We need a six-axis welding robot arm with its own floor stand, for small fabrication shops that still weld brackets and frames by hand. They compare prices before anything else, so cost matters a lot. I expect about 300 a year. It has to carry 6 kg and reach 1.8 m from its centreline to the tool flange. The load's centre of gravity may sit 80 mm in front of the flange and 80 mm off its axis. The three big axes should do at least 140 degrees a second and the wrist axes 250, with the base turning through at least 300 degrees. It should come back to a point within 0.1 mm. Benches are around 0.8 m high, so put the shoulder between 0.8 and 1.1 m off the floor.

The tool flange is ISO 9409-1-40-4-M6. Some customers have their own track, so the robot's foot must fit four M16 screws on a 300 mm square. On our stand we can count on a 600 mm square of concrete to bolt to. Everything together stays under 280 kg. It ships with a bought wire feeder of about 5 kg and a 350 A air-cooled torch with a 40 mm shank. The control cabinet gives 220 V and 3 kW. Weld shops are full of dust and spatter, so IP54, and think hard about the cables. If the power goes, nothing may sag. If the control fails, the three big axes mustn't swing past their limits.

We're a small machine builder with mills and lathes. There's no money for dies or moulds, and a piece near a metre long won't go on our mill, only on the lighter router.

The designer's answer:

**What 6 kg at 1.8 m asks of each axis**

The worst static case is the arm stretched out level. With estimated masses and their distances from the shoulder axis (J2), the moment is (25 × 0.33 + 28 × 0.78 + 12 × 1.38 + 4 × 1.68 + 6 × 1.82) × 9.81 = about 630 N m. The terms are lower arm, elbow with feeder, forearm, wrist with torch, and load. The elbow axis (J3) sees about 190 N m in the same way.

At the wrist, the load's centre lies √(190² + 80²) = 206 mm from the J5 axis. That asks 6 × 9.81 × 0.206 = 12 N m of J5, and as much of J4 when the wrist is bent square. J6 sees 6 × 9.81 × 0.08 = 4.7 N m.

**A plain serial arm, without linkage or balancer**

The shoulder stands 155 mm in front of the base axis, the lower arm is 730 mm, and the forearm is 890 mm long and 135 mm above the elbow axis. Stretched, this gives 155 + 730 + 900 = 1,785 mm to the wrist centre and 1,895 mm to the flange.

I consider driving the elbow through a parallel linkage, with its motor down at the shoulder. This would take 13 kg of motor and reducer off the elbow, worth 13 × 9.81 × 0.73 = 93 N m at J2. But it adds a rod and two bearings, and restricts how far the forearm folds back. A balancer adds cost too. J2 can carry the 630 N m unaided, so both stay out.

**A waist with twelve leads through its middle**

A J1 motor on the axis would be simplest, but would force every lead into a loop outside the base. I put a 2 kW motor to one side. Its 21-tooth pinion drives a 78-tooth gear on a hollow 32.54:1 cycloidal reducer, 121:1 in all. A fixed guard tube with a 34 mm bore carries the leads through the grease room.

The reducer limits J1 to 490 N m rated and 1,225 N m peak. The stretched arm has about 95 kg m² about J1, so full speed takes 2.79 / (1,225 / 95) = 0.22 s. The cap on power (see the check) makes that 0.25 s.

**Shoulder and elbow: one reducer on each axis**

J2 uses the same motor through a 121:1 cycloidal unit: 7.7 × 121 × 0.8 = 745 N m against 630. The next unit down, rated 412 N m, would be overloaded standing still, but it suits J3. There a 1 kW motor gives 3.2 × 121 × 0.8 = 310 N m against 190.

The lower arm is held to J2 by 15 M8 screws. At 37 N m each pulls about 24 kN, and friction holds 24 × 0.15 × 855 mm of summed radii = about 3,100 N m, above the 1,960 N m peak. Six M12 hold J3 with about 2,200 N m against 925. A dowel in a radial slot backs up each joint in a crash.

**A wrist that carries its own motors**

Shafts through the forearm would keep the J5 and J6 motors back at the elbow, but that takes two long shafts with their bearings and more bevel gears. The two 100 W motors weigh only 0.65 kg each, so they lie across the wrist housing, 130 and 190 mm behind the J5 axis. Belts drive an 80:1 strain wave unit for J5, and a cross shaft, mitre gears and a 50:1 unit for J6. J4 has a 400 W motor, a 24:36 belt and a hollow 50:1 unit.

Rated torques are 25, 18 and 6 N m on J4 to J6. Of these three, J6 has the least to spare.

**Leads, spatter and twist**

Two latched connectors at the rear of the base take the cabinet's cables. Eight leads go up the lower arm in a 30 mm conduit, in a channel that is closed between the hubs. Four continue through a 16 mm sleeve in J4. They unplug under the elbow's rear cover, so that the J4 belt can be changed, and a bar in the wrist's neck keeps J4's twist off the motor plugs.

The feeder rides on the elbow, which keeps the torch cable short. That cable arches outside the forearm. Threading it through the wrist would need a hollow J6 and a bigger wrist. The price is that the controller's limits on J1 and J4 to J6 must be narrower once the robot is dressed. The feeder's gas and control lines run bare outside the lower arm, and still need a spatter-proof sleeve. How long the leads stand the twist of J1 and J4 isn't shown: torsion-rated cable must be chosen and life-tested.

**Castings for 300 a year, without dies**

Sand castings need only patterns and core boxes, and take the hollow shapes that would otherwise be welded from many plates. The base is grey iron and the turntable ductile iron, since J2 doesn't have to lift them. Lower arm, elbow, forearm tube and wrist are A356 aluminium, treated to T6. Walls have draft, and most bearing and reducer bores are cored undersize and then machined.

The forearm tube is 96 mm outside and 84 inside. Even J3's whole 925 N m peak gives 925,000 / 35,900 = 26 N/mm² in its plain section, where sand-cast A356-T6 endures about 60. The corners behind its flanges are drawn sharp, though, and need a radius and a sum of their own.

The lower arm is too long for the mill, so it is routed. Its two hub seats carry separate bearings, so their distance may vary by a quarter of a millimetre and is measured into the controller.

The flat covers are laser-cut DC01, those of elbow and wrist are cast, and all have NBR gaskets. The J4 shaft and hub and the tool flange are turned from C45, the two small bevel shafts from 42CrMo4. The J1 gears are hobbed from 16MnCr5.

**The stand**

A 240 × 8 mm tube stands between a 12 mm floor plate and a 15 mm top plate, with four gussets. With the arm upright, J2's peak torque also throws about 1.7 kN sideways at the shoulder. The moment at the floor is 1,960 + 1,700 × 0.985 = about 3,600 N m, or 3,600,000 / 327,000 = 11 N/mm² in the tube. The two M16 anchors on the lifting side, of four, each see 3,600 / 0.416 / 2 = 4.3 kN.

**Stops, brakes and lost power**

Every joint's motor has a spring-applied brake. J2's holds 12 × 121 = 1,450 N m against 630. J1 to J3 meet polyurethane stops 1.5 to 2° past their ranges. Two cells keep the encoders' turn count.

**Building and opening it**

The J1 reducer and gear go into the upside-down turntable, followed by the base and guard tube. The group is turned over and bolted to the stand. J1 motor, J2 drive, lower arm and elbow follow. The wrist is built on a bench and bolted to the forearm tube. The harness is threaded before the J4 to J6 motors go in. Then come belt tension, grease, covers, feeder and torch. Pins through matching holes set the zeros of J1 to J3, and a two-pin gauge those of J4 to J6.

**Check against the brief**

- Reach: met, with 1,895 mm to the flange.
- Load: the drives' torques suffice, but the J1 reducer's bearings are still to be confirmed (see below). J2 works at 85 % of its rating, so the link masses must be weighed on the first robot.
- Speed: met by gearing, at 160°/s on J1 to J3, 300 on J4 and J5, and 500 on J6. Lifting the stretched arm at the 140°/s asked takes 630 × 2.44 / 0.8 = 1.9 kW, only 4 % inside J2's 2 kW on estimated masses. So it isn't shown until the links are weighed, and a heavier arm needs a larger motor.
- Base turn: 330° bare. The dressed range is to be tested, and the outer leads need more slack if it falls short of 300°.
- Repeating within 0.1 mm: to be tested.
- Shoulder height: met, 985 mm.
- Floor: the 500 mm plate fits. Its anchors stand 76 mm from the edge of a 600 mm square, which the anchors' supplier must confirm.
- Foot, tool flange and torch shank: met, with four 18 mm holes on a 300 mm square, four M6 on a 40 mm circle and a 40 mm clamp.
- Mass: met on estimate, 248 kg against 280, before the stronger stops.
- 220 V: met. 3 kW: met by a cap in the controller, to be tested. Lifting at full speed takes J2 alone 630 × 2.79 / 0.8 = 2.2 kW, so not every axis can work hard at once. J1's run-up alone would peak at 1,225 × 2.79 / 0.8 = 4.3 kW. The controller therefore holds the drivers' summed draw to 2.8 kW, which leaves 0.2 kW for brakes and control. With about 85 % getting through driver and motor, the shafts have 2.4 kW, enough for J2's lift. J1 keeps its peak torque up to 2,400 × 0.8 / 1,225 = 1.57 rad/s, and runs up in 0.12 + 0.13 = 0.25 s. Quick moves that load several axes at once slow down more.
- IP54: to be tested. Some wrist joints have no room for an O-ring and rely on flange sealant, which must be renewed whenever they are opened.
- Holding without power: not met yet, and to be tested. The brakes' ratings suffice, but on their own they would let the arm drop a little before they close. The cabinet therefore needs a buffered supply, at some cost, which feeds drivers, brakes and control with 3 kW for 0.5 s, or 1,500 J. It isn't in the design yet, and the buyer has still to agree to it. With it, when the mains fail, the controller stops the axes and closes the brakes while the motors still hold the arm. J1 takes longest to stop, 0.22 s at its peak torque. That leaves the brakes 0.28 s, and brakes of this kind usually close in about 0.1 s.
- Overrun: not met yet, and to be tested. At full speed the stretched arm carries ½ × 95 × 2.79² = 370 J, far more than a 12 mm buffer takes gently. The brakes take about 0.1 s to close, in which J1 runs on by 160 × 0.1 = 16°, and then need about 15° to take it off, so a failure close to the end of the range leaves most of it to the buffer. Before release, J1 needs a larger stop block with shock absorbers for the whole 370 J, plus the rotor's energy and the motor's push along the stroke, and the stops of J2 and J3 must be worked out likewise. Longer strokes may use up some of J1's spare 30°.
- Cost: not costed. Drives, castings and gears must be priced at 300 a year before release.

The model doesn't have these stronger stops yet: it still has the simple polyurethane ones on J1 to J3.

Other weak spots are the J1 reducer's bearings, which see about 2,600 N m for moments and need the supplier's word. The castings have thick bosses behind thinner walls, which the foundry must feed with risers and chills. The 0.03 to 0.05 mm position limits on turntable and elbow are demanding for this shop, as are the lower arm's H7 seats on the router. Trial castings must show that both can be held, or the boring goes out.

design.py (build123d, millimetres) builds the pieces and their assembly, and ends with product, the parts list, where each made piece names the folder of its shop programs. Its other words: bodies: what moves as one, the first standing still; joins: how the copies of a body hold; joints: a tree, each at 0 in the pose drawn; couples: gears, screws, belts and cables; cables: drawn only; order: each copy with the way it comes from, and how far; show: about six seconds of the product at work; stands: false if it is held, hung or bolted down; mounted: what a wall, door or bench holds; yearly: how many are made in a year; spec: the ratings, loads, sizes and flows of such a product; drives: what moves each axis; tools: tool points with their payload; tolerances: datums, sizes and fits that matter, by piece. Part 1 of 5:

FILE: design.py
"""Six-axis arc-welding robot, 6 kg at 1.8 m, on its pedestal, with wire feeder and torch."""

import math
from functools import cache
from typing import NamedTuple

from build123d import *


X, Y, Z = Vector(1, 0, 0), Vector(0, 1, 0), Vector(0, 0, 1)

# ---------------------------------------------------------------- axes and pose
PEDESTAL_H = 550
J2_X, J2_Z = 155, 435
ARM_L = 730
J4_Z = 135
FOREARM_L = 890
FLANGE_X = 110
J1_POSE, J2_POSE, J3_POSE, J5_POSE = 5, 18.5, -26.4, 75

# ---------------------------------------------------------------- screws (ISO 4762, ISO 7380) and their holes
PITCH = {3: 0.5, 4: 0.7, 5: 0.8, 6: 1, 8: 1.25, 10: 1.5, 12: 1.75, 16: 2, 20: 1.5, 32: 1.5}  # M20 and M32 are gland threads, EN 60423
TAP_DRILL = {3: 2.5, 4: 3.3, 5: 4.2, 6: 5, 8: 6.8, 10: 8.5, 12: 10.2, 16: 14, 20: 18.5, 32: 30.5}
CLEARANCE = {3: 3.4, 4: 4.5, 5: 5.5, 6: 6.6, 8: 9, 10: 11, 12: 13.5, 16: 18}
CAP_HEAD = {3: (5.5, 2.5), 4: (7, 3), 5: (8.5, 4), 6: (10, 5), 8: (13, 6), 10: (16, 8), 12: (18, 10), 16: (24, 14)}  # diameter, key
BUTTON_HEAD = {3: (5.7, 1.65, 2), 4: (7.6, 2.2, 2.5), 5: (9.5, 2.75, 3), 8: (14, 4.4, 5)}  # diameter, height, key
POINT = 0.3  # height of a 118 degree drill point, in diameters
LEAD_IN = 0.5
RAMP, RAMP_ANGLE = 2.5, 30  # the mouth of a bore that an O-ring is pushed into
SEAL_RAMP = (1.5, 3)  # height and length of the ISO 6194-1 lead-in on a shaft that enters a seal against its lip
DRAFT = 1.2


class Holes(NamedTuple):
    """Like holes in one face, whose z points out of the metal. sink: diameter and depth of a counterbore."""
    face: Plane
    spots: list
    d: float
    depth: float
    kind: str = "through"  # through, tapped, tapped through, reamed, reamed through
    sink: tuple = (0, 0)

    @property
    def drilled(self):
        """Depth of the drill's full diameter."""
        return self.depth + (3 * PITCH[self.d] if self.kind == "tapped" else 0.6 if self.kind == "reamed" else 0)

    def reversed(self):
        """The same through holes, from their far side and without their counterbores."""
        return self._replace(face=Plane(self.face.offset(-self.depth).origin, self.face.x_dir, -self.face.z_dir), spots=[(u, -v) for u, v in self.spots], sink=(0, 0))

    @property
    def drill(self):
        return TAP_DRILL[self.d] if "tapped" in self.kind else self.d - 0.15 if "reamed" in self.kind else self.d


class Seat(NamedTuple):
    """A stepped bore below a face: (diameter, depth) from the mouth down. cored: the diameter that the casting brings. The first two steps have a lead-in."""
    face: Plane
    steps: list
    cored: float = 0
    o_ring: bool = False

    @property
    def mouth(self):
        """Width and depth of the first lead-in."""
        return (RAMP * math.tan(math.radians(RAMP_ANGLE)), RAMP) if self.o_ring else (LEAD_IN, LEAD_IN)


class Turned(NamedTuple):
    """A round piece about z: (diameter, z where the step ends) from z = 0 up, outside and inside."""
    outside: list
    inside: list = []


def facing(out, x=0, y=0, z=0):
    return Plane((x, y, z), x_dir=Y if abs(out.X) > 0.9 else X, z_dir=out)


def polar(r, angle):
    return r * math.cos(math.radians(angle)), r * math.sin(math.radians(angle))


def ring(pcd, count, start=0):
    return [polar(pcd / 2, start + k * 360 / count) for k in range(count)]


def corners(w, h):
    return [(w / 2, h / 2), (-w / 2, h / 2), (-w / 2, -h / 2), (w / 2, -h / 2)]


def clear(face, spots, m, depth, sink=(0, 0)):
    return Holes(face, spots, CLEARANCE[m], depth, "through", sink)


def tapped(face, spots, m, depth, through=False):
    return Holes(face, spots, m, depth, "tapped through" if through else "tapped")


def reamed(face, spots, d, depth, through=False):
    return Holes(face, spots, d, depth, "reamed through" if through else "reamed")


def from_behind(spots):
    return [(u, -v) for u, v in spots]


def seal_ramp(d, end, inward):
    """The line (radius, z) of a lip seal's lead-in, from the shaft's end face; inward: the sense of z along the shaft."""
    return [(d / 2 - SEAL_RAMP[0], end), (d / 2, end + inward * SEAL_RAMP[1])]


def flank(plane, r, angle, sense, back=0):
    """A face that stands on a radius of the plane and looks round its z, anticlockwise for sense 1; back: how far it lies behind that radius."""
    return Plane(plane.location * Rot(0, 0, angle) * Pos(r, -sense * back) * Rot(-90 * sense, 0, 0))


CENTRE = [(0, 0)]

# ---------------------------------------------------------------- pedestal
FLOOR_PLATE, FLOOR_PLATE_T, FLOOR_PLATE_R = 500, 12, 55
ANCHOR_A, ANCHOR_B = 166, 224
ANCHOR_SPOTS, LEVELLING_SPOTS = corners(2 * ANCHOR_A, 2 * ANCHOR_B), corners(2 * ANCHOR_B, 2 * ANCHOR_A)
COLUMN_D, COLUMN_WALL = 240, 8
TOP_PLATE, TOP_PLATE_T = 364, 15  # to give the M16 foot bolts their thread
COLUMN_H = PEDESTAL_H - FLOOR_PLATE_T - TOP_PLATE_T
GUSSET_W, GUSSET_H, GUSSET_T, GUSSET_NOSE, GUSSET_SNIPE = 88, 148, 8, 5, 12
VENT_D = 40  # vents the closed column for welding


# ---------------------------------------------------------------- bought drives: catalogue sizes
class Servo(NamedTuple):
    frame: float
    length: float
    flange: float
    pilot: tuple
    spots: list
    m: int
    shaft: tuple
    key: tuple  # width, length; none on a shaft with a flat


SERVO_130 = Servo(130, 180, 12, (110, 5), tuple(ring(145, 4, 45)), 8, (22, 55), (6, 36))
SERVO_80 = Servo(80, 150, 8, (70, 3), tuple(ring(90, 4, 45)), 6, (19, 35), (6, 22))
SERVO_60 = Servo(60, 125, 7, (50, 3), tuple(ring(70, 4, 45)), 5, (14, 33), ())
SERVO_40 = Servo(40, 100, 5, (30, 2.5), tuple(ring(46, 2, 45)), 4, (8, 25), ())
FLAT, KEYWAY_DEPTH = 0.5, 2.8  # depth of a set screw's flat and of a DIN 6885 hub keyway


class Reducer(NamedTuple):
    """z = 0 is the output face; the unit lies below it."""
    flange: tuple  # diameter, from, to
    pilot: tuple  # diameter, depth of its end
    nose: tuple  # diameter, set back from the output face
    case_spots: list
    case_m: int
    output: tuple  # diameter, depth
    output_spots: list
    output_m: int
    dowel: tuple = ()  # spot, diameter; it stands one diameter deep in the output


J2_HUB_SPOTS = [polar(r, cluster + a) for cluster in (0, 120, 240) for r, a in ((63, -16), (63, 0), (63, 16), (48, -9.5), (48, 9.5))]
J3_HUB_SPOTS = [polar(44, side + a) for side in (0, 180) for a in (-35, 0, 35)]
RV_50C = Reducer((222, 38, 56), (182, 78), (182, 6), ring(204, 8, 22.5), 10, (150, 76), ring(120, 9, 20), 10)
RV_80E = Reducer((222, 26, 41), (190, 70), (190, 5), ring(204, 16, 11.25), 8, (160, 84), J2_HUB_SPOTS, 8, (polar(62, 60), 12))
RV_40E = Reducer((190, 24, 38), (160, 60), (150, 5), ring(175, 16, 11.25), 8, (130, 65), J3_HUB_SPOTS, 12, (polar(50, 90), 10))
WAVE_20 = Reducer((90, 22, 38), (32, 38), (70, 8), ring(82, 12, 15), 3, (62, 18), ring(53, 8, 22.5), 4)
WAVE_17 = Reducer((79, 26, 33), (24, 33), (63, 3.5), ring(71, 6, 30), 4, (38, 14), ring(27, 8, 22.5), 4)
WAVE_14 = Reducer((74, 14, 24), (48, 30), (60, 2), ring(66, 8, 22.5), 3, (52, 12), ring(42, 8, 22.5), 3)
J1_RATIO, J2_RATIO, J3_RATIO, J4_RATIO, J5_RATIO, J6_RATIO = 32.54, 121, 121, 50, 80, 50
RUNNING_GAP = 0.2
MAIN_BEARING = 5
PILOT_PLAY, SEAT_PRESS = 0.03, 0.02  # a reducer's or motor's pilot in its H7 seat; an outer ring's seat is H7 on a size so much under, which is K7
SHAFT_PRESS, FLOAT = 0.01, 1  # a k5 shaft in its inner ring; room beside one ring, since the reducer's own bearing sets the length
SLIDE_PLAY = 0.02  # no ram reaches the outer ring behind J1's centre gear, so it slides into its seat, with retaining compound
BEARING_698, BEARING_6810, BEARING_6816 = (8, 19, 6), (50, 65, 7), (80, 100, 10)
INPUT_SEAL, TUBE_SEAL, J4_SEAL, J5_SEAL = (35, 55, 8), (40, 55, 8), (90, 110, 8), (50, 58, 4)  # lip seals: shaft, seat, width
CORD, CORD_GROOVE, FACE_CORD, FACE_GROOVE = 3, (4, 2.3), 2, (2.8, 1.55)  # O-rings; grooves: width, depth
J1_BUFFER, J2_BUFFER, J2_REAR_BUFFER = (25, 12, 6, 8), (40, 20, 8, 12), (20, 15, 6, 10)  # diameter, height, stud, its length
J3_PAD = (16, 14, 17)  # stop pad: across, along the blow, high
J1_RANGE, J2_RANGE, J3_RANGE = (-165, 165), (-80, 135), (-155, 81)
J1_OVERRUN, OVERRUN = 1.5, 2  # degrees from the end of a range to its stop
GLAND_M, GLAND_H, GLAND_THREAD_L, GLAND_SEAT = 20, 20, 6, (28, 1.5)
GLAND_HOLES = (2.9, -4.4)  # where the motor's and the encoder's lead pass its insert
MAIN_LEAD_D, J3_LEAD_D, LEAD_D = 7.5, 6.5, 4.5
# At the zero of J1, J2 or J3 a pin drops through a hole in one link into a hole in the other; J4 to J6 have a hole in each link, side by side for a two-pin gauge
ZERO_PIN_D, GAUGE_PIN_D, GAUGE_DEPTH = 6, 4, 4

# ---------------------------------------------------------------- base (z = 0 on the pedestal)
FOOT, FOOT_H, FOOT_R = 340, 20, 12
FOOT_SPOTS = corners(300, 300)
DRUM_R, DRUM_H, BASE_WALL = 169, 148, 8
BOX_X, BOX_W, BOX_H = -287, 182, 114
TOWER_X, CHEEK_X, CHEEK_T, TOWER_H = -232, -201, 14, 178
DECK_Z, DECK_T, J1_Z = 46, 11, 50
DECK_BOSS_R, DECK_BOSS_Z, DECK_RIB = 84, 32, 10
J1_STOP_R, J1_STOP_Z, J1_BLOCK_R, J1_BLOCK_Z = 189, 133, 205, 146  # a cast block on the box, with a buffer on each flank
LUG_ANGLE, J1_ZERO_R = 4.5, 182  # half the turntable's lug
J1_STOP_FACES = [flank(Plane.XY.offset(J1_STOP_Z), J1_STOP_R, side * (J1_RANGE[1] + J1_OVERRUN + LUG_ANGLE), -side, J1_BUFFER[1]) for side in (1, -1)]
GUARD_D, GUARD_BORE = 40, 34
GUARD_GROOVE_D, GUARD_GROOVE_W, GUARD_GROOVE_Z = 37, 3, 9  # for the O-ring that keeps the J1 grease in
PANEL = facing(-X, BOX_X, 0, TOWER_H / 2)
PANEL_SIZE, PANEL_OPENING = (172, 174), (146, 146)
PANEL_SPOTS = corners(160, 160) + [(-80, 0), (80, 0)]


class Housing(NamedTuple):
    """A Han B bulkhead housing in the panel."""
    at: tuple
    length: float
    cut: tuple
    screws: list


MOTOR_SOCKET, ENCODER_SOCKET = Housing((45, 30), 93, (35, 86), tuple(corners(32, 103))), Housing((-45, 27), 73, (35, 65), tuple(corners(32, 83)))  # Han 16 B, Han 10 B
SOCKETS = (MOTOR_SOCKET, ENCODER_SOCKET)
NIPPLE_SPOT = (0, 57)  # J1's grease goes in here, through a tube to the underside of its reducer
BOARD_AT, BOARD_SIZE, BOARD_T, STANDOFF_L = (0, -46), (70, 36), 1.6, 10
BOARD_SPOTS = corners(62, 28)
LID = facing(Z, (BOX_X + TOWER_X) / 2 - 1, 0, TOWER_H)
LID_SIZE, LID_OPENING, LID_SPOTS = (50, 170), (26, 124), corners(30, 152)
DOOR = facing(Y, -234, BOX_W / 2 + 1, 58)  # battery door
DOOR_SIZE, DOOR_OPENING, DOOR_SPOTS = (94, 100), (68, 84), corners(82, 80)
CELL_D, CELL_L, CELL_PAD = 26, 50, 2  # ER26500
CELL_SPOTS = [(-CELL_D / 2, 0), (CELL_D / 2, 0)]
CLAMP_T, CLAMP_W, CLAMP_FOOT, CLAMP_PITCH = 1.5, 30, 12, 70
CLAMP_INNER = CELL_D + 0.2
COVER_T, PANEL_T = 3, 4  # plain covers; panel, door and deck cover, which are tapped
GASKET_T, GASKET_SQUEEZED, GASKET_HOLE = 1, 0.8, 4.2
RATING_PLATE, RATING_PLATE_AT = (48, 56, 0.8), (-261, 86)
BASE_UNDERSIDE, DECK_UNDERSIDE = facing(-Z), facing(-Z, z=DECK_BOSS_Z)
J1_OUTPUT = facing(-Z, z=J1_Z)
BASE_SEAT = Seat(facing(Z, z=J1_Z + 3), [(RV_50C.output[0], 3), (88, 5), (GUARD_D, J1_Z + 3 - DECK_BOSS_Z)], 32)  # the second step spreads the grease under the carrier
GUARD_MOUTH = Seat(DECK_UNDERSIDE, [(GUARD_D, 6)], o_ring=True)
FOOT_HOLES = clear(facing(Z, z=FOOT_H), FOOT_SPOTS, 16, FOOT_H, (32, 1.5))
TOP_PLATE_THREADS = tapped(facing(Z, z=TOP_PLATE_T), FOOT_SPOTS, 16, TOP_PLATE_T, True)
FIXTURE_HOLES = tapped(facing(Z, z=DECK_Z), [polar(125, angle) for angle in (0, 60, 120, 240, 300)], 10, DECK_T, True)  # they hold the casting on the mill, and are plugged afterwards
WEEP_HOLE = Holes(facing(Y, 0, DRUM_R - 1, DECK_Z + 3), CENTRE, 8, 14)  # drains the dry well round the reducer to the outside
INLET_R, INLET_ANGLE = 39, 200
J1_INLET_HOLE = tapped(DECK_UNDERSIDE, [polar(INLET_R, INLET_ANGLE)], 8, BASE_SEAT.steps[2][1], True)
J1_OUTPUT_HOLES = clear(DECK_UNDERSIDE, RV_50C.output_spots, 10, J1_Z - DECK_BOSS_Z)
GUARD_SPOTS = ring(52, 3)
GUARD_HOLES = tapped(DECK_UNDERSIDE, GUARD_SPOTS, 4, 9)
J1_STOP_HOLES = [tapped(face, CENTRE, J1_BUFFER[2], J1_BUFFER[3] + 2) for face in J1_STOP_FACES]
BASE_ZERO_HOLE = reamed(facing(Z, -J1_ZERO_R, 0, J1_BLOCK_Z), CENTRE, ZERO_PIN_D, 6)
PANEL_HOLES, LID_HOLES, DOOR_HOLES = tapped(PANEL, PANEL_SPOTS, 4, 7), tapped(LID, LID_SPOTS, 4, 9), tapped(DOOR, DOOR_SPOTS, 4, 7)
EARTH_HOLE = tapped(facing(Z, -258, 46, BASE_WALL), CENTRE, 5, BASE_WALL, True)
RELIEF_HOLES = tapped(Plane((-122, 0, DECK_Z - DECK_T), x_dir=Y, z_dir=-Z), [(-44, 0), (44, 0)], 4, DECK_T, True)
GUARD_TUBE = Turned([(62, 3), (GUARD_D - 0.04, 168)], [(GUARD_BORE, 168)])
GUARD_RAMP = seal_ramp(*GUARD_TUBE.outside[-1], -1)

# ---------------------------------------------------------------- turntable (z as the base)
RIM_R, RIM_Z, RIM_T = 203, 150, 12
SKIRT_R, SKIRT_Z, TABLE_WALL = 174, 240, 7
SPIGOT_R, SPIGOT_Z = 116, J1_Z + RV_50C.flange[2]
GEAR_ROOM_Z, TABLE_FLOOR_Z, TUBE_BOSS_Z = 172, 183, 194
TUBE_RELIEF_Z = 200  # the bore round the guard tube runs on past its end, so that no cast wall turns against it
LUG_R, LUG_Z = 176, 120
PINION_BOSS_D, PINION_BOSS_Z = 68, 122  # walls in the pinion's pocket where that reaches past the spigot
MODULE, PINION_TEETH, WHEEL_TEETH, BACKLASH = 2, 21, 78, 0.08
J1_MOTOR = facing(Z, 0, MODULE * (PINION_TEETH + WHEEL_TEETH) / 2, 200)
WELL_X, WELL_Z, J1_PAD = -78, 198, (124, 120)
SHOULDER_R, SHOULDER_Y, SHOULDER_BACK = 128, -49, 28
SHOULDER_HEEL, SHOULDER_TOE = (-108, 236), (160, 200)
MARK_LUG = (134, 26, 584)  # x, width, top
SIDE_Y, SIDE_LEDGE = -150, 197
HUMP = [(-56, 230), (-56, 240), (-3, 324), (70, 266), (180, 262), (180, 230)]
SIDE_COVER = facing(-Y, y=SIDE_Y)
SIDE_OUTLINE = [(-52, 203), (78, 203), (78, 252), (66, 263), (-2, 315), (-52, 237)]
SIDE_OPENING = [(-34, 214), (60, 214), (60, 246), (1, 291), (-34, 236)]
SIDE_SPOTS = [(-44, 222), (70, 212), (70, 248), (-1, 302)]
DECK_COVER = facing(Z, z=SKIRT_Z)
DECK_COVER_X, DECK_COVER_R, DECK_LAND = -114, 169, 14
DECK_SPOTS = [(-122, -100), (-122, 100), polar(162, 165), polar(162, 195)]
DECK_GLAND_SPOT = (-140, 30)
POST_AT, POST_D, POST_Z = (-73, -102), 35, 315
LIFT_AT, LIFT_Z = (195, -8), 566  # the eye that the folded arm hangs upright from
CONDUIT_D, CONDUIT_BORE, CONDUIT_HOLE_D, CONDUIT_GRIP, CONDUIT_GLAND_H = 30, 26, 40, 16, 22
CONDUIT_PORT = Plane((60, -118, 294), x_dir=Y, z_dir=X.rotate(Axis.Y, -28))
J2_PORT = facing(Y, 132, SHOULDER_BACK, 262)
J2_OUTPUT = facing(-Y, J2_X, -88, J2_Z)
J2_FACE = J2_OUTPUT.offset(-RV_80E.flange[2])
J2_RELIEF_R, J2_SEAT_D = 160, 226
J2_MOTOR = facing(Y, J2_X, 38, J2_Z)
J2_STOP_SPOTS = [polar(145, 204)]  # for an optional stop that shortens the backward range; it stays empty
J2_STOP = Plane((142, -94, 264), x_dir=Y, z_dir=X + Z)  # the arm's front flank meets this buffer square
ARM_LUG_ANGLES, ARM_LUG_R, ARM_LUG_Y = (-60, -38), (115, 137), (-52, -98)  # backward, this lug of the arm meets a buffer on an ear of the shoulder
EAR_Y, EAR_END = (-70, -25), 68
J2_REAR_STOP = flank(facing(-Y, J2_X, -60, J2_Z), sum(ARM_LUG_R) / 2, ARM_LUG_ANGLES[1] - J2_RANGE[0] + OVERRUN, -1, J2_REAR_BUFFER[1])
J2_ZERO_SPOT = [polar(123, sum(ARM_LUG_ANGLES) / 2)]
J1_CASE = facing(-Z, z=SPIGOT_Z)
J1_CASE_SEAT = Seat(J1_CASE, [(RV_50C.pilot[0], 24)], 176, True)
J1_GEAR_SEAT = Seat(facing(-Z, z=GEAR_ROOM_Z), [(BEARING_6810[1] + SLIDE_PLAY, BEARING_6810[2] + FLOAT), (TUBE_SEAL[1], 17), (46, TUBE_RELIEF_Z - GEAR_ROOM_Z)], 38)
J1_MOTOR_SEAT = Seat(J1_MOTOR, [(SERVO_130.pilot[0], 7), (52, 68)], 0)
J2_CASE_SEAT = Seat(J2_FACE, [(RV_80E.pilot[0], 31)], 184, True)
J2_MOTOR_SEAT = Seat(J2_MOTOR, [(SERVO_130.pilot[0], 7), (INPUT_SEAL[1], 18)], 38)
J2_DATUM_BORE = Seat(J2_FACE.offset(-60), [(46, 8)], 38)  # bored with the reducer's seat; the motor's seat is centred on it
J1_CASE_HOLES = tapped(J1_CASE, RV_50C.case_spots, 10, 20)
J1_MOTOR_HOLES = tapped(J1_MOTOR, SERVO_130.spots, 8, 15)
J2_CASE_HOLES = tapped(J2_FACE, RV_80E.case_spots, 8, 18)
J2_MOTOR_HOLES = tapped(J2_MOTOR, SERVO_130.spots, 8, 16)
J2_STOP_HOLES = tapped(J2_FACE.offset(1), J2_STOP_SPOTS, 12, 24)
J2_BUFFER_HOLE, J2_REAR_BUFFER_HOLE = (tapped(face, CENTRE, m, stud + 2) for face, (_, _, m, stud) in ((J2_STOP, J2_BUFFER), (J2_REAR_STOP, J2_REAR_BUFFER)))
RIM_ZERO_HOLE = reamed(facing(-Z, -J1_ZERO_R, 0, RIM_Z), CENTRE, ZERO_PIN_D, RIM_T, True)
SHOULDER_ZERO_HOLE = reamed(J2_FACE.offset(1), J2_ZERO_SPOT, ZERO_PIN_D, 10)
J2_GLAND_HOLE = Holes(J2_PORT, CENTRE, GLAND_M, TABLE_WALL, "tapped through", GLAND_SEAT)
CONDUIT_GLAND_HOLE = tapped(CONDUIT_PORT, CENTRE, 32, 12, True)
LIFT_HOLE = tapped(facing(Z, *LIFT_AT, LIFT_Z), CENTRE, 12, 24)
RIM_HOLES = tapped(facing(-Z, z=RIM_Z), [p for p in ring(372, 12, -5) if p[0] < 180], 5, RIM_T, True)
SIDE_HOLES, DECK_HOLES = tapped(SIDE_COVER, SIDE_SPOTS, 4, 9, True), tapped(DECK_COVER, DECK_SPOTS, 4, 9, True)
EYE_HOLE = tapped(facing(Z, *POST_AT, POST_Z), CENTRE, 10, 20)
J1_GREASE_HOLES = tapped(facing(Z, z=WELL_Z), [(-70, 44), (70, 44)], 8, WELL_Z - GEAR_ROOM_Z + 2, True)  # the old grease comes out here
J2_GREASE_HOLE = tapped(J2_MOTOR, [(0, -76)], 8, 26, True)
PINION_Z, PINION_FACE = 144, 22
J1_PINION = Turned([(MODULE * (PINION_TEETH + 2), PINION_FACE), (INPUT_SEAL[0], 50)], [(SERVO_130.shaft[0] + 0.02, 50)])
WHEEL_Z, WHEEL_FACE = 146, 18
J1_WHEEL = Turned([(MODULE * (WHEEL_TEETH + 2), WHEEL_FACE), (54, GEAR_ROOM_Z - WHEEL_Z), (BEARING_6810[0] + SHAFT_PRESS, GEAR_ROOM_Z - WHEEL_Z + 7)], [(50, 4), (44, GEAR_ROOM_Z - WHEEL_Z + 7)])
WHEEL_SPOTS = ring(66, 6)
WHEEL_HOLES = clear(facing(Z, z=WHEEL_FACE), WHEEL_SPOTS, 5, WHEEL_FACE)
WHEEL_WINDOWS = Holes(facing(Z, z=WHEEL_FACE), ring(108, 6, 30), 24, WHEEL_FACE)

# ---------------------------------------------------------------- lower arm (origin on J2, z toward J3)
ARM_BACK, ARM_FACE = -72, -160
J2_HUB_R, J2_HUB_Y = 116, -112
J3_HUB_R, J3_HUB_Y = 90, -104
ARM_REAR, ARM_FRONT = -39, 109
ARM_SIDE, ARM_SKIN, ARM_EDGE_R, ARM_DRAFT = 16, 8, 13, 2
ARM_CROWN = [(5, J2_HUB_Y), (168, ARM_FACE), (520, ARM_FACE), (ARM_L + J3_HUB_R + 5, -120)]  # z, y
TUNNEL = [(-60, 176), (130, 133), (130, 496), (-60, 496)]
SADDLE_AT, SADDLE_PITCH = (33, 622), 62
J2_HUB, J3_HUB = facing(-Y, y=J2_HUB_Y), facing(-Y, 0, J3_HUB_Y, ARM_L)
J3_OUTPUT_Y = -84
J2_HUB_SEAT = Seat(facing(Y, y=ARM_BACK), [(RV_80E.nose[0] + 6, 13), (RV_80E.output[0], ARM_BACK - J2_OUTPUT.origin.Y)], 76)
J3_HUB_SEAT = Seat(facing(Y, 0, ARM_BACK, ARM_L), [(RV_40E.nose[0] + 6, 9), (RV_40E.output[0], ARM_BACK - J3_OUTPUT_Y)], 62)
HUB_RELIEF = 6  # the middle of each seat is cast so much deeper
J2_HUB_HOLES = clear(J2_HUB, J2_HUB_SPOTS, 8, J2_OUTPUT.origin.Y - J2_HUB_Y)
J3_HUB_HOLES = clear(J3_HUB, J3_HUB_SPOTS, 12, J3_OUTPUT_Y - J3_HUB_Y)
J2_HUB_GREASE, J3_HUB_GREASE = tapped(J2_HUB, [(30, 0)], 8, J2_HUB_HOLES.depth, True), tapped(J3_HUB, [(0, 25)], 8, J3_HUB_HOLES.depth, True)
DOWEL_FLOAT, DOWEL_PLAY = 1, 0.03  # the spigot centres each hub, so its m6 dowel slides into a radial slot and only clocks it
DOWEL_SLOTS = [(Plane((x, y, z + at), x_dir=(x, 0, z), z_dir=Y), d) for y, at, ((x, z), d) in ((J2_OUTPUT.origin.Y, 0, RV_80E.dowel), (J3_OUTPUT_Y, ARM_L, RV_40E.dowel))]
J2_WASHER, J3_WASHER = (8.4, 15, 1.6), (13, 24, 2.5)  # ISO 7092, ISO 7089
J3_LUG_ANGLES, J3_LUG_R, J3_LUG_Y = (250, 320), (99, 115), -53  # a rib on the arm's back, whose ends meet the elbow's two stop pads
J3_ZERO_SPOT = [polar(105, 300)]
ARM_ZERO_HOLES = [reamed(facing(Y, y=ARM_LUG_Y[0]), from_behind(J2_ZERO_SPOT), ZERO_PIN_D, ARM_LUG_Y[0] - ARM_LUG_Y[1], True),
                  reamed(facing(Y, 0, J3_LUG_Y, ARM_L), from_behind(J3_ZERO_SPOT), ZERO_PIN_D, 32, True)]
SADDLE_HOLES = tapped(facing(-Y, SADDLE_AT[0], J3_HUB_Y, SADDLE_AT[1]), [(-SADDLE_PITCH / 2, 0), (SADDLE_PITCH / 2, 0)], 5, 12)
TIE_HOLES = tapped(facing(-Y, y=ARM_FACE), [(-12, 184), (82, 184), (-12, 474), (72, 482)], 4, 8, True)

# ---------------------------------------------------------------- elbow (origin on J3, x along the forearm)
BARREL_R, BARREL_BACK, ELBOW_WALL = 116, 22, 8
J3_OUTPUT = facing(-Y, y=J3_OUTPUT_Y)
J3_FACE = J3_OUTPUT.offset(-RV_40E.flange[2])
J3_MOTOR = facing(Y, y=25)
ELBOW_REAR, ELBOW_FRONT, ELBOW_SIDE, ELBOW_TOP = -92, 145, 66, 199
BULGE_Y, BULGE_X, BULGE_Z = 131, 84, 190  # room for the J4 motor and the wrist's plugs
ELBOW_SECTION = [(0, ELBOW_TOP), (-ELBOW_SIDE, ELBOW_TOP - 2), (-ELBOW_SIDE, 112), (-46, 58), (0, 57), (BULGE_Y, 60), (BULGE_Y, BULGE_Z), (ELBOW_SIDE, ELBOW_TOP - 2)]
PAD_X, PAD_Z, PAD_Y = (44, 143), (68, 192), -69
COLLAR_R, COLLAR_X = 77, 192
FEEDER_RIBS, FEEDER_RIB_W, FEEDER_Z = (42, 104), 18, 213
RECESS_X, BULKHEAD_T = -64, 12
J4_MOTOR_AT = (79, 113)
J4_OUTPUT = facing(X, RECESS_X + WAVE_20.flange[1], 0, J4_Z)
J4_FACE, J4_MOTOR = facing(-X, RECESS_X, 0, J4_Z), facing(-X, RECESS_X, *J4_MOTOR_AT)
J4_PLATE_SIZE, J4_PLATE_T, J4_PLATE_SPOTS, J4_WINDOW, SLOT_TRAVEL = (62, 86), 5, corners(36, 73), (66, 63), 4
J4_PLATE_SEAT = (J4_PLATE_SIZE[0] + 8, J4_PLATE_SIZE[1] + 2)
HARNESS_AT, HARNESS_SEAT, HARNESS_WINDOW = (76, 170), (75, 23), (56, 18)  # the wrist cables unplug here, so that the J4 belt comes off
HARNESS_PLATE, HARNESS_PLATE_T = (73, 21), 1.5
WRIST_PLUGS = [((15.5, 0), (18.6, 14.4)), ((-13.5, 0), (22.8, 14.4))]  # place and size of the motors' 12-pole and the encoders' 15-pole connector
HARNESS_FACE = facing(-X, RECESS_X, *HARNESS_AT)
ELBOW_COVER, ELBOW_SILL = facing(-X, ELBOW_REAR), 55
ELBOW_COVER_H = 41
ELBOW_COVER_SPOTS = [(-61, -150), (-30, -62), (60, -63.5), (126, -115), (60, -192.5), (-30, -192.5)]
FITTING_AT = facing(-Y, 66, PAD_Y, 158)
J3_PORT = facing(Y, 112, ELBOW_SIDE, 110)
J3_CASE_SEAT = Seat(J3_FACE, [(RV_40E.pilot[0], 24)], 154, True)
J3_MOTOR_SEAT = Seat(J3_MOTOR, [(SERVO_80.pilot[0], 4), (INPUT_SEAL[1], 14)], 38)
J3_DATUM_BORE = Seat(J3_FACE.offset(-49), [(46, 9)], 38)  # bored with the reducer's seat; the motor's seat is centred on it
J4_CASE_SEAT = Seat(J4_FACE, [(WAVE_20.nose[0], BULKHEAD_T)], 64)
COLLAR_SEAT = Seat(facing(X, COLLAR_X, 0, J4_Z), [(J4_SEAL[1], 10), (BEARING_6816[1] - SEAT_PRESS, 26), (94, 36)], 88)
FITTING_SEAT = Seat(FITTING_AT, [(30, 12)], 0)
J3_CASE_HOLES, J3_MOTOR_HOLES = tapped(J3_FACE, RV_40E.case_spots, 8, 18), tapped(J3_MOTOR, SERVO_80.spots, 6, 14)
TRACK, TRACK_R, TRACK_WALL = facing(-Y, y=-51), 118, 7  # the arm's rib runs in this track, on either side of the stop block
J3_STOP_ANGLES = (J3_LUG_ANGLES[1] + J3_RANGE[1] + OVERRUN - 360, J3_LUG_ANGLES[0] + J3_RANGE[0] - OVERRUN)
J3_PAD_PLACES = [TRACK.location * Rot(0, 0, angle) * Pos(TRACK_R - 2 - J3_PAD[0] / 2, side * J3_PAD[1] / 2) for angle, side in zip(J3_STOP_ANGLES, (1, -1))]
J3_PAD_HOLES = tapped(TRACK, [tuple(TRACK.to_local_coords(place.position))[:2] for place in J3_PAD_PLACES], 4, 9.5)
BARREL_ZERO_HOLE = reamed(J3_FACE, J3_ZERO_SPOT, ZERO_PIN_D, 10)
COLLAR_GAUGE_HOLE = reamed(facing(Y, COLLAR_X - 12, COLLAR_R, J4_Z), CENTRE, GAUGE_PIN_D, GAUGE_DEPTH)
J3_GLAND_HOLE = Holes(J3_PORT, CENTRE, GLAND_M, ELBOW_WALL, "tapped through", GLAND_SEAT)
J3_GREASE_HOLE = tapped(facing(Y, y=BARREL_BACK), [(0, 62)], 8, 20, True)
J4_CASE_HOLES = tapped(J4_FACE, WAVE_20.case_spots, 3, BULKHEAD_T, True)
J4_PLATE_HOLES = tapped(J4_MOTOR, J4_PLATE_SPOTS, 5, BULKHEAD_T, True)
HARNESS_HOLES = tapped(HARNESS_FACE, [(-32.5, 0), (32.5, 0)], 3, 7.5)
ELBOW_COVER_HOLES = tapped(ELBOW_COVER, ELBOW_COVER_SPOTS, 4, 12)
FEEDER_SPOTS = [(x, y) for x in FEEDER_RIBS for y in (-36, 36)]
FEEDER_HOLES = tapped(facing(Z, z=FEEDER_Z), FEEDER_SPOTS, 8, 23, True)
FITTING_HOLES = tapped(FITTING_AT, ring(48, 2, 10), 4, 12, True)
ELBOW_TIE_HOLE = Holes(facing(-Y, -15, -ELBOW_SIDE, 160), CENTRE, 4, 12, "tapped through", (22, 3))  # sunk, so that the arm passes over the mount
BELT_PITCH, BELT_W, BELT_BACK, PITCH_LINE, GROOVE_W, GROOVE_DEPTH = 5, 9, 1.7, 0.57, 3.3, 2.2  # HTD 5M
J4_PULLEY_TEETH, J4_MOTOR_TEETH, WRIST_TEETH = 36, 24, 18
J4_BELT_X, J4_PULLEY_X = -91, -84


def pulley_d(teeth):
    return round(teeth * BELT_PITCH / math.pi - 2 * PITCH_LINE, 2)


J4_PULLEY = Turned([(pulley_d(J4_PULLEY_TEETH), 14)], [(WAVE_20.pilot[0], 2), (21, 9), (36, 14)])
WRIST_PULLEY = Turned([(22, 6), (pulley_d(WRIST_TEETH), 17)], [(8.03, 17)])
PULLEY_SET_HOLE = tapped(facing(X, 11, 0, 3), CENTRE, 3, 7, True)
J4_PULLEY_HOLES = clear(facing(Z, z=9), ring(27, 4, 45), 3, 7)
J4_SHAFT_L, J4_SHAFT_D = 224, 42
J4_SHAFT = Turned([(65, 10), (J4_SHAFT_D - 0.02, J4_SHAFT_L)], [(WAVE_20.output[0], 2), (30, 4), (22, J4_SHAFT_L)])
J4_SHAFT_HOLES = clear(facing(Z, z=10), WAVE_20.output_spots, 4, 8)
J4_END_SPOTS = ring(32, 6)
J4_END_HOLES = tapped(facing(Z, z=J4_SHAFT_L), J4_END_SPOTS, 5, 14)
CABLE_SLEEVE = Turned([(19, 58), (29.8, 60)], [(16, 60)])

# ---------------------------------------------------------------- forearm (origin on J4 above J3)
HUB_X, TUBE_X, NECK_X = 162, 204, 490
TUBE_D, TUBE_BORE, TUBE_FLANGE_D, TUBE_FLANGE_T, SPIGOT_D, SPIGOT_H = 96, 84, 120, 10, 100, 3
RIB_R, RIB_ROOT, RIB_TIP = 56, 11, 7
RIB_GAP = 5  # the ribs stop short of the flanges, whose backs are turned
TUBE_L = NECK_X - TUBE_X
TUBE_SPOTS = ring(111, 12, 15)
TUBE_PIN, TUBE_PIN_SPOTS = (4, 12), [polar(55.5, 30), polar(55.5, 60)]  # a dowel clocks each flange, and the tube fits either way round
J4_HUB = Turned([(BEARING_6816[0] + SHAFT_PRESS, 14 + FLOAT), (85, 17), (J4_SEAL[0], 31), (TUBE_FLANGE_D, TUBE_X - HUB_X)], [(J4_SHAFT_D, 18), (22, 28), (76, 38), (SPIGOT_D, TUBE_X - HUB_X)])
J4_HUB_HOLES = clear(facing(Z, z=28), J4_END_SPOTS, 5, 10)
J4_HUB_THREADS = tapped(facing(Z, z=TUBE_X - HUB_X), TUBE_SPOTS, 4, 11, True)
TUBE_HOLES = [clear(facing(Z, z=TUBE_FLANGE_T), TUBE_SPOTS, 4, TUBE_FLANGE_T), clear(facing(-Z, z=TUBE_L - TUBE_FLANGE_T), TUBE_SPOTS, 4, TUBE_FLANGE_T)]
TUBE_PIN_HOLES = [Holes(holes.face, spots, TUBE_PIN[0] + 0.2, TUBE_FLANGE_T) for holes, spots in zip(TUBE_HOLES, (TUBE_PIN_SPOTS[:1], from_behind(TUBE_PIN_SPOTS[1:])))]
HUB_PIN_HOLE = reamed(J4_HUB_THREADS.face, TUBE_PIN_SPOTS[:1], TUBE_PIN[0], TUBE_PIN[1] / 2)
HUB_GAUGE_HOLE = reamed(facing(X, TUBE_FLANGE_D / 2, 0, TUBE_X - HUB_X - 5.5), CENTRE, GAUGE_PIN_D, GAUGE_DEPTH)
WRIST_R, WRIST_SIDE, WRIST_REAR, WRIST_RIM = 49, 60, 680, 8
FORK_GAP, FORK_ROOT, BELT_FLOOR = 40, 795, 51
J5_MOTOR_X, J6_MOTOR_X = FOREARM_L - 130, FOREARM_L - 190  # belts 5M-350 and 5M-470
MOTOR_WINDOW = (660, 786, 46)  # from, to, height
WRIST_PLATE_SIZE, WRIST_PLATE_T, WRIST_PLATE_SPOTS = (46, 72), 5, corners(22, 59)
WRIST_COVER_H, WRIST_COVER_TOP, WRIST_COVER_SEAT = 21, 25, 5.2
WRIST_COVER_SPOTS = [(x, side * 45) for x in (710, 792, 874) for side in (-1, 1)] + [(WRIST_REAR - 45, 0), (FOREARM_L + 45, 0)]
WRIST_BELT_Y = 70.5
J5_OUTPUT = facing(Y, FOREARM_L, -BELT_FLOOR + WAVE_17.flange[1])
J5_FACE = facing(-Y, FOREARM_L, -BELT_FLOOR)
J5_MOTOR, J6_MOTOR = facing(-Y, J5_MOTOR_X, -BELT_FLOOR), facing(Y, J6_MOTOR_X, BELT_FLOOR)
NECK_SEAT = Seat(facing(-X, NECK_X), [(SPIGOT_D, 9)], 82)
NECK_PIN_HOLE = reamed(NECK_SEAT.face, from_behind(TUBE_PIN_SPOTS[1:]), TUBE_PIN[0], TUBE_PIN[1] / 2)
TIE_BAR, TIE_BAR_WAIST, TIE_BAR_T = (12, 98.6), (8, 16), 1.5  # the wrist's leads are tied to it, so that the twist of J4 doesn't reach the motors' plugs
TIE_BAR_HOLES = tapped(NECK_SEAT.face.offset(-NECK_SEAT.steps[0][1]), ring(91, 2, 90), 3, 7.5)
FORK_GAUGE_HOLE = reamed(facing(Z, FOREARM_L, 46, WRIST_R), CENTRE, GAUGE_PIN_D, GAUGE_DEPTH)
J5_CASE_SEAT = Seat(J5_FACE, [(WAVE_17.nose[0], BELT_FLOOR - FORK_GAP)], 57)
J5_BEARING_SEAT = Seat(facing(Y, FOREARM_L, BELT_FLOOR), [(BEARING_6810[1] - SEAT_PRESS, 6), (J5_SEAL[1], 10), (54, BELT_FLOOR - FORK_GAP + 1.5)], 48)  # the seal's lip faces the wet gap of the fork, and the trunnion enters from its back
NECK_HOLES = tapped(facing(-X, NECK_X), TUBE_SPOTS, 4, 11.5)
J5_CASE_HOLES = tapped(J5_FACE, WAVE_17.case_spots, 4, BELT_FLOOR - FORK_GAP, True)
WRIST_PLATE_HOLES = [tapped(face, WRIST_PLATE_SPOTS, 4, BELT_FLOOR - FORK_GAP, True) for face in (J5_MOTOR, J6_MOTOR)]
WRIST_COVER_HOLES = [tapped(facing(side * Y, y=side * WRIST_SIDE), WRIST_COVER_SPOTS, 4, 9) for side in (-1, 1)]

# ---------------------------------------------------------------- tilting body (origin on J5, x along J6)
TILT_R, TILT_SIDE, TILT_FRONT, TILT_BORE = 40, 37, 72, 37
BEVEL_MODULE, BEVEL_TEETH, BEVEL_BACK, BEVEL_FACE, BEVEL_HUB_D = 1, 25, 23, 5.3, 20  # stock mitre gears
BEVEL_SHAFT_FROM, BEVEL_SHAFT_TO, CARTRIDGE = 10, 76, (25, 58)
BEVEL_SHAFT = Turned([(8, BEVEL_BACK - BEVEL_SHAFT_FROM), (10.5, CARTRIDGE[0] - BEVEL_SHAFT_FROM), (8.009, BEVEL_SHAFT_TO - BEVEL_SHAFT_FROM)])
CIRCLIP_GROOVE = (7.6, 0.9)  # DIN 471, 8 mm
CARTRIDGE_L = CARTRIDGE[1] - CARTRIDGE[0]
CARTRIDGE_SEAT = BEARING_698[1] - SEAT_PRESS / 2
CARTRIDGE_BORE = [(CARTRIDGE_SEAT, BEARING_698[2]), (16, CARTRIDGE_L - BEARING_698[2]), (CARTRIDGE_SEAT, CARTRIDGE_L)]
TRUNNION = Turned([(TILT_BORE - 0.02, TILT_SIDE - CARTRIDGE[0]), (BEARING_6810[0] + SHAFT_PRESS, 27 + FLOAT), (54, CARTRIDGE_L)], CARTRIDGE_BORE)
TRUNNION_SPOTS = ring(43.5, 4, 45)
TRUNNION_HOLES = clear(facing(Z, z=CARTRIDGE_L), TRUNNION_SPOTS, 3, CARTRIDGE[1] - TILT_SIDE)
J6_SLEEVE = Turned([(29.98, CARTRIDGE_L - 4), (45, CARTRIDGE_L)], CARTRIDGE_BORE)
SLEEVE_SPOTS = ring(38, 3, 90)
SLEEVE_HOLES = clear(facing(Z, z=CARTRIDGE_L), SLEEVE_SPOTS, 3, 4)
TILT_OUTPUT_SEAT = Seat(facing(-Y, y=-TILT_SIDE), [(WAVE_17.nose[0] + 3, 10), (WAVE_17.output[0], 12)], 0)
TILT_GEAR_SEAT = Seat(facing(Y, y=TILT_SIDE), [(TILT_BORE, TILT_SIDE + 19)], 30)
TILT_FRONT_SEAT = Seat(facing(X, TILT_FRONT), [(WAVE_14.pilot[0], TILT_FRONT - CARTRIDGE[1] + 4), (30, TILT_FRONT - 10)], 24)
J6_RING_D = 54  # the O-ring under the J6 reducer's case
J6_RING_GROOVE = [J6_RING_D + 2 * (FACE_CORD - inward) for inward in (FACE_GROOVE[0], 0)]  # inner and outer diameter
TILT_OUTPUT_HOLES = clear(facing(Y, y=-19), WAVE_17.output_spots, 4, 6)
TILT_TRUNNION_HOLES = tapped(facing(Y, y=TILT_SIDE), TRUNNION_SPOTS, 3, 10)
TILT_SLEEVE_HOLES = tapped(facing(X, CARTRIDGE[1] - 4), SLEEVE_SPOTS, 3, 8)
J6_CASE_HOLES = tapped(facing(X, TILT_FRONT), WAVE_14.case_spots, 3, 8)
J6_OUTPUT = facing(X, TILT_FRONT + WAVE_14.flange[2])
TILT_GREASE_HOLE = tapped(facing(-X, -TILT_R), CENTRE, 8, TILT_R - 17, True)
TILT_GAUGE_HOLES = [reamed(face, CENTRE, GAUGE_PIN_D, GAUGE_DEPTH) for face in (facing(Z, 0, 28, TILT_R), facing(Y, TILT_FRONT - 7, WAVE_14.flange[0] / 2))]
TOOL_FLANGE_FROM = J6_OUTPUT.origin.X - 1.5
TOOL_FLANGE_L = FLANGE_X - TOOL_FLANGE_FROM
TOOL_FLANGE = Turned([(62, TOOL_FLANGE_L - 6), (49.98, TOOL_FLANGE_L)], [(WAVE_14.output[0], 1.5), (12, TOOL_FLANGE_L - 6), (25, TOOL_FLANGE_L)])  # ISO 9409-1-40-4-M6
TOOL_FACE = facing(Z, z=TOOL_FLANGE_L)
TOOL_SPOTS, TOOL_PIN_SPOT = ring(40, 4, 45), [(0, -20)]
TOOL_THREADS, TOOL_PIN_HOLE = tapped(TOOL_FACE, TOOL_SPOTS, 6, TOOL_FLANGE_L - 1.5, True), Holes(TOOL_FACE, TOOL_PIN_SPOT, 6, 7, "reamed")
TOOL_FLANGE_HOLES = clear(TOOL_FACE, WAVE_14.output_spots, 3, TOOL_FLANGE_L - 1.5, (6, 4))
TOOL_GAUGE_HOLE = reamed(facing(X, TOOL_FLANGE.outside[0][0] / 2, 0, 5.5), CENTRE, GAUGE_PIN_D, GAUGE_DEPTH)

# ---------------------------------------------------------------- torch holder (origin on the flange face), feeder bracket
TORCH_Z, TORCH_D = 100, 40
HOLDER_W, HOLDER_T, HOLDER_TAIL = 56, 12, -34
CLAMP_X, CLAMP_GAP = (52, 96), 0.5
HOLDER_OUTLINE = [(-3, HOLDER_TAIL), (HOLDER_T - 3, HOLDER_TAIL), (HOLDER_T - 3, 52), (CLAMP_X[1], 68), (CLAMP_X[1], TORCH_Z - CLAMP_GAP), (CLAMP_X[0], TORCH_Z - CLAMP_GAP), (CLAMP_X[0], 78), (-3, 70)]
HOLDER_SEAT = Seat(facing(-X, -3), [(50, 3)], 0)

HOLDER_HOLES = clear(facing(X, HOLDER_T - 3), TOOL_SPOTS, 6, HOLDER_T - 3, (11, 4))
HOLDER_PIN_HOLE = Holes(facing(X, HOLDER_T - 3), TOOL_PIN_SPOT, 6.1, HOLDER_T - 3)
CLAMP_SPOTS, CAP_H = corners(26, 48), 26
CLAMP_HOLES = tapped(facing(Z, sum(CLAMP_X) / 2, 0, TORCH_Z - CLAMP_GAP), CLAMP_SPOTS, 4, 12)
CAP_HOLES = clear(facing(Z, sum(CLAMP_X) / 2, 0, TORCH_Z + CAP_H), CLAMP_SPOTS, 4, CAP_H - CLAMP_GAP)
BRACKET_X, BRACKET_W, BRACKET_H, BRACKET_T = (-35, 182), 132, 42, 3
BRACKET_SIDE_SPOTS = [(27, 26), (124, 26)]  # x, height over the underside
BRACKET_TAB_W, BRACKET_TAB_H, BRACKET_TAB_R, BRACKET_NOTCH, BRACKET_HOLE_D = 84, 132, 20, 14, 32
FEEDER_AT, FEEDER_R, WIRE_AT = (50, 330), 64, (10, 319)  # motor: x, z; wire: y, z


# ---------------------------------------------------------------- features that many pieces share
def outline(plane, points, radius=0):
    with BuildSketch(plane) as sketch:
        with BuildLine():
            Polyline(*points, close=True)
        make_face()
        if radius:
            fillet(sketch.vertices(), radius)
    return sketch.sketch


def disc(plane, d, spots=CENTRE):
    with BuildSketch(plane) as sketch:
        with Locations(*spots):
            Circle(d / 2)
    return sketch.sketch


def panel(plane, size, radius=0, spots=CENTRE):
    with BuildSketch(plane) as sketch:
        with Locations(*spots):
            RectangleRounded(*size, radius) if radius else Rectangle(*size)
    return sketch.sketch


def raise_up(sketch, plane, amount, taper=0, mode=Mode.ADD):
    """Extrudes a sketch that lies on the plane along the plane's z, with draft."""
    faces = [f if f.normal_at().dot(plane.z_dir) * amount > 0 else -f for f in sketch.faces()]
    return [extrude(f, abs(amount), taper=taper, mode=mode) for f in faces][0] if taper else extrude(Sketch(faces), abs(amount), dir=plane.z_dir * math.copysign(1, amount), mode=mode)


def spin(points, plane=Plane.XY, mode=Mode.ADD):
    """Revolves an outline of (radius, z) about the plane's z."""
    side = Plane(plane.origin, x_dir=plane.x_dir, z_dir=-plane.y_dir)
    return revolve(outline(side, points), Axis(plane.origin, plane.z_dir), mode=mode)


def rod(d, z0, z1, plane=Plane.XY, mode=Mode.ADD, spots=CENTRE):
    return raise_up(disc(plane.offset(z0), d, spots), plane, z1 - z0, mode=mode)


def block(size, z0, z1, plane=Plane.XY, radius=0, mode=Mode.ADD, spots=CENTRE):
    return raise_up(panel(plane.offset(z0), size, radius, spots), plane, z1 - z0, mode=mode)


def drill(*patterns):
    for holes in patterns:
        r, core, (sink_d, sink_depth) = holes.d / 2, holes.drill / 2, holes.sink
        mouth = [(0, 1), (sink_d / 2, 1), (sink_d / 2, -sink_depth), (r, -sink_depth)] if sink_d else [(0, 0.5), (r, 0.5)]
        point = [(core, -holes.drilled), (0, -holes.drilled - POINT * holes.drill)]
        floor = {"tapped": [(r, -holes.depth), (core, -holes.depth), *point], "reamed": [(r, -holes.drilled), *point]}.get(holes.kind, [(r, -holes.depth - 1), (0, -holes.depth - 1)])
        tool = spin(mouth + floor, mode=Mode.PRIVATE)
        add([tool.moved(holes.face.location * Pos(*spot)) for spot in holes.spots], mode=Mode.SUBTRACT)


def bore(*seats):
    for seat in seats:
        wall, top = [(0, 0.5), (seat.steps[0][0] / 2 + seat.mouth[0], 0.5)], 0
        for (d, depth), (wide, deep) in zip(seat.steps, (seat.mouth, (LEAD_IN, LEAD_IN), (0, 0))):
            wall += [(d / 2 + wide, top)] * bool(wide) + [(d / 2, top - deep), (d / 2, -depth)]
            top = -depth
        spin(wall + [(0, top)], seat.face, Mode.SUBTRACT)


def sector(plane, radii, angles, backs=(0, 0), radius=0):
    """Part of a ring, anticlockwise between two angles; backs: how far each end lies inside its radius."""
    with BuildSketch(plane) as sketch:
        with BuildLine():
            ends = [[polar(r, angle + side * math.degrees(math.asin(back / r))) for angle, back, side in zip(angles, backs, (1, -1))] for r in radii]
            for r, (first, last) in zip(radii, ends):
                ThreePointArc(first, polar(r, sum(angles) / 2), last)
            for inner, outer in zip(*ends):
                Line(inner, outer)
        make_face()
        if radius:
            fillet(sketch.vertices(), radius)
    return sketch.sketch


def lug(plane, radii, angles, height):
    """A cast sector that rises from the plane with draft."""
    pull = abs(height) * math.tan(math.radians(DRAFT))
    loft([sector(plane, radii, angles, radius=2), sector(plane.offset(height), (radii[0] + pull, radii[1] - pull), angles, (pull, pull), 2)], ruled=True)


def stepped(steps, side):
    """The line (radius, z) of a turned piece's outside (side 1) or bore (side -1), with a lead-in on each standing corner."""
    line, z = [], 0
    for k, (d, end) in enumerate(steps):
        r, ends = d / 2, []
        for other in (steps[k - 1] if k else None, steps[k + 1] if k + 1 < len(steps) else None):
            rise = side * (d - other[0]) / 2 if other else math.inf
            ends.append(0.3 if min(rise, end - z) < 3 and rise > 0 else LEAD_IN if rise > 0 else 0)
        line += [(r - side * ends[0], z), (r, z + ends[0])] if ends[0] else [(r, z)]
        line += [(r, end - ends[1]), (r - side * ends[1], end)] if ends[1] else [(r, end)]
        z = end
    return line


def turn(piece):
    inside = stepped(piece.inside, -1) if piece.inside else [(0, 0), (0, piece.outside[-1][1])]
    return spin(stepped(piece.outside, 1) + inside[::-1])


def tangent(point, centre, r, side):
    """Where the line from a point touches a circle."""
    dx, dy = point[0] - centre[0], point[1] - centre[1]
    x, y = polar(r, math.degrees(math.atan2(dy, dx) + side * math.acos(r / math.hypot(dx, dy))))
    return centre[0] + x, centre[1] + y


def nearest(shapes, *points):
    return [min(shapes, key=lambda s: s.distance_to(Vector(*p))) for p in points]


def either_side(*points):
    return [(x, side * y, z) for x, y, z in points for side in (1, -1)]


# ---------------------------------------------------------------- base: grey iron
@cache
def base_skin():
    rear = BOX_X - 10
    with BuildPart() as part:
        spin([(0, 0), (DRUM_R, 0), (DRUM_R - DRUM_H * math.tan(math.radians(DRAFT)), DRUM_H), (0, DRUM_H)], Plane.XY.rotated((0, 0, 180)))
        raise_up(panel(Plane.XY, (-rear, BOX_W), spots=[(rear / 2, 0)]), Plane.XY, BOX_H, DRAFT)
        half, inner = BOX_W / 2, BOX_W / 2 - CHEEK_T - 6
        tower = [(rear, -half), (CHEEK_X, -half), (CHEEK_X, -inner), (TOWER_X, -inner), (TOWER_X, inner), (CHEEK_X, inner), (CHEEK_X, half), (rear, half)]
        raise_up(outline(Plane.XY, tower, 5), Plane.XY, TOWER_H, DRAFT)
        add(base_foot())
        block(DOOR_SIZE, -6, 0, DOOR, 6)
        split(bisect_by=Plane.YZ.offset(BOX_X))
        fillet(nearest(part.edges(), *either_side((-DRUM_R, half, BOX_H), (-math.sqrt(DRUM_R ** 2 - half ** 2), half, BOX_H / 2))), 5)
        fillet(nearest(part.edges(), (TOWER_X, 0, BOX_H)), 5)
        fillet(nearest(part.edges(), *either_side((LID.origin.X, half, TOWER_H))), 2)
        strike, top = J1_RANGE[1] + J1_OVERRUN + LUG_ANGLE, Plane.XY.offset(J1_BLOCK_Z)
        raise_up(sector(top, (DRUM_R - 6, J1_BLOCK_R), (strike, 360 - strike), [J1_BUFFER[1]] * 2, 2), top, BOX_H - 2 - J1_BLOCK_Z)
    return part.part


def base_foot():
    with BuildPart() as part:
        with BuildSketch(Plane.XZ):
            with BuildLine():
                edge = DRUM_R - 0.8
                Polyline((edge + 10, FOOT_H), (FOOT, FOOT_H), (FOOT, 0), (0, 0), (0, FOOT_H + 8), (edge, FOOT_H + 8))
                RadiusArc((edge, FOOT_H + 8), (edge + 10, FOOT_H), -11)
            make_face()
        revolve(axis=Axis.Z)
        raise_up(panel(Plane.XY, (FOOT, FOOT), FOOT_R), Plane.XY, 2 * FOOT_H, DRAFT, Mode.INTERSECT)
    return part.part


@cache
def base_room():
    """The hollows as they are cored: the reducer's well, the ribbed cable space under it and the connector box."""
    r, under = DRUM_R - BASE_WALL - 1, DECK_Z - DECK_T
    with BuildPart() as part:
        spin([(0, -5), (r, -5), (r, under - 4), (r - 4, under), (DECK_BOSS_R, under), (DECK_BOSS_R - 6, DECK_BOSS_Z - 2), (0, DECK_BOSS_Z - 2)])
        for angle in range(30, 360, 60):
            rib = Plane.XZ.rotated((0, 0, angle)).offset(-DECK_RIB / 2)
            raise_up(outline(rib, [(DECK_BOSS_R - 8, under + 5), (DECK_BOSS_R - 8, 22), (r + 5, 5), (r + 5, under + 5)]), rib, DECK_RIB, mode=Mode.SUBTRACT)
        spin([(0, J1_Z + 3), (DECK_BOSS_R, J1_Z + 3), (DECK_BOSS_R + 7, DECK_Z), (r - 5, DECK_Z), (r, DECK_Z + 5), (r - 2, DRUM_H + 5), (0, DRUM_H + 5)])
        rod(BASE_SEAT.cored, 20, J1_Z + 8)
        add(box_room())
        block((104, 22), -DRUM_R - 20, -r + 30, Plane.YZ.shift_origin((0, 0, 19)), 6)
    return part.part


def box_room():
    width, back = BOX_W - 2 * BASE_WALL - 6, BOX_X + 12
    with BuildPart() as part:
        side = Plane.XZ.offset(-width / 2)
        roof = TOWER_X - BASE_WALL - 4
        raise_up(outline(side, [(back, BASE_WALL), (-DRUM_R + 25, BASE_WALL), (-DRUM_R + 25, BOX_H - 9), (roof, BOX_H - 9), (roof, TOWER_H - 16), (back, TOWER_H - 16)], 5), side, width)
        rod(2 * DRUM_R - 1, 0, BOX_H, mode=Mode.SUBTRACT)
        rod(44, -20, 0, facing(Z, 3 - J1_STOP_R, 0, BOX_H), Mode.SUBTRACT)
        block(PANEL_OPENING, -20, 6, PANEL, 8)
        block(LID_OPENING, -24, 6, LID, 8)
        block(DOOR_OPENING, -20, 6, DOOR, 8)
    return part.part


def make_base():
    with BuildPart() as part:
        add(base_skin())
        add(base_room(), mode=Mode.SUBTRACT)
        rod(2 * DECK_BOSS_R - 20, 0, 4, DECK_UNDERSIDE, Mode.SUBTRACT)
        bore(BASE_SEAT, GUARD_MOUTH)
        drill(FOOT_HOLES, FIXTURE_HOLES, WEEP_HOLE, J1_OUTPUT_HOLES, J1_INLET_HOLE, GUARD_HOLES, *J1_STOP_HOLES, BASE_ZERO_HOLE, PANEL_HOLES, LID_HOLES, DOOR_HOLES, EARTH_HOLE, RELIEF_HOLES)
    return part.part


# ---------------------------------------------------------------- turntable: ductile iron
def shoulder_outline(plane, inset=0):
    centre, r = (J2_X, J2_Z), SHOULDER_R - inset
    heel, toe = (SHOULDER_HEEL[0] + 1.2 * inset, SHOULDER_HEEL[1]), (SHOULDER_TOE[0] - 1.2 * inset, SHOULDER_TOE[1])
    rear, front = tangent(heel, centre, r, -1), tangent(toe, centre, r, 1)
    with BuildSketch(plane) as sketch:
        with BuildLine():
            Polyline(rear, heel, (heel[0], 190), (toe[0] - 6, 190), toe, front)
            ThreePointArc(front, (J2_X, J2_Z + r), rear)
        make_face()
    return sketch.sketch
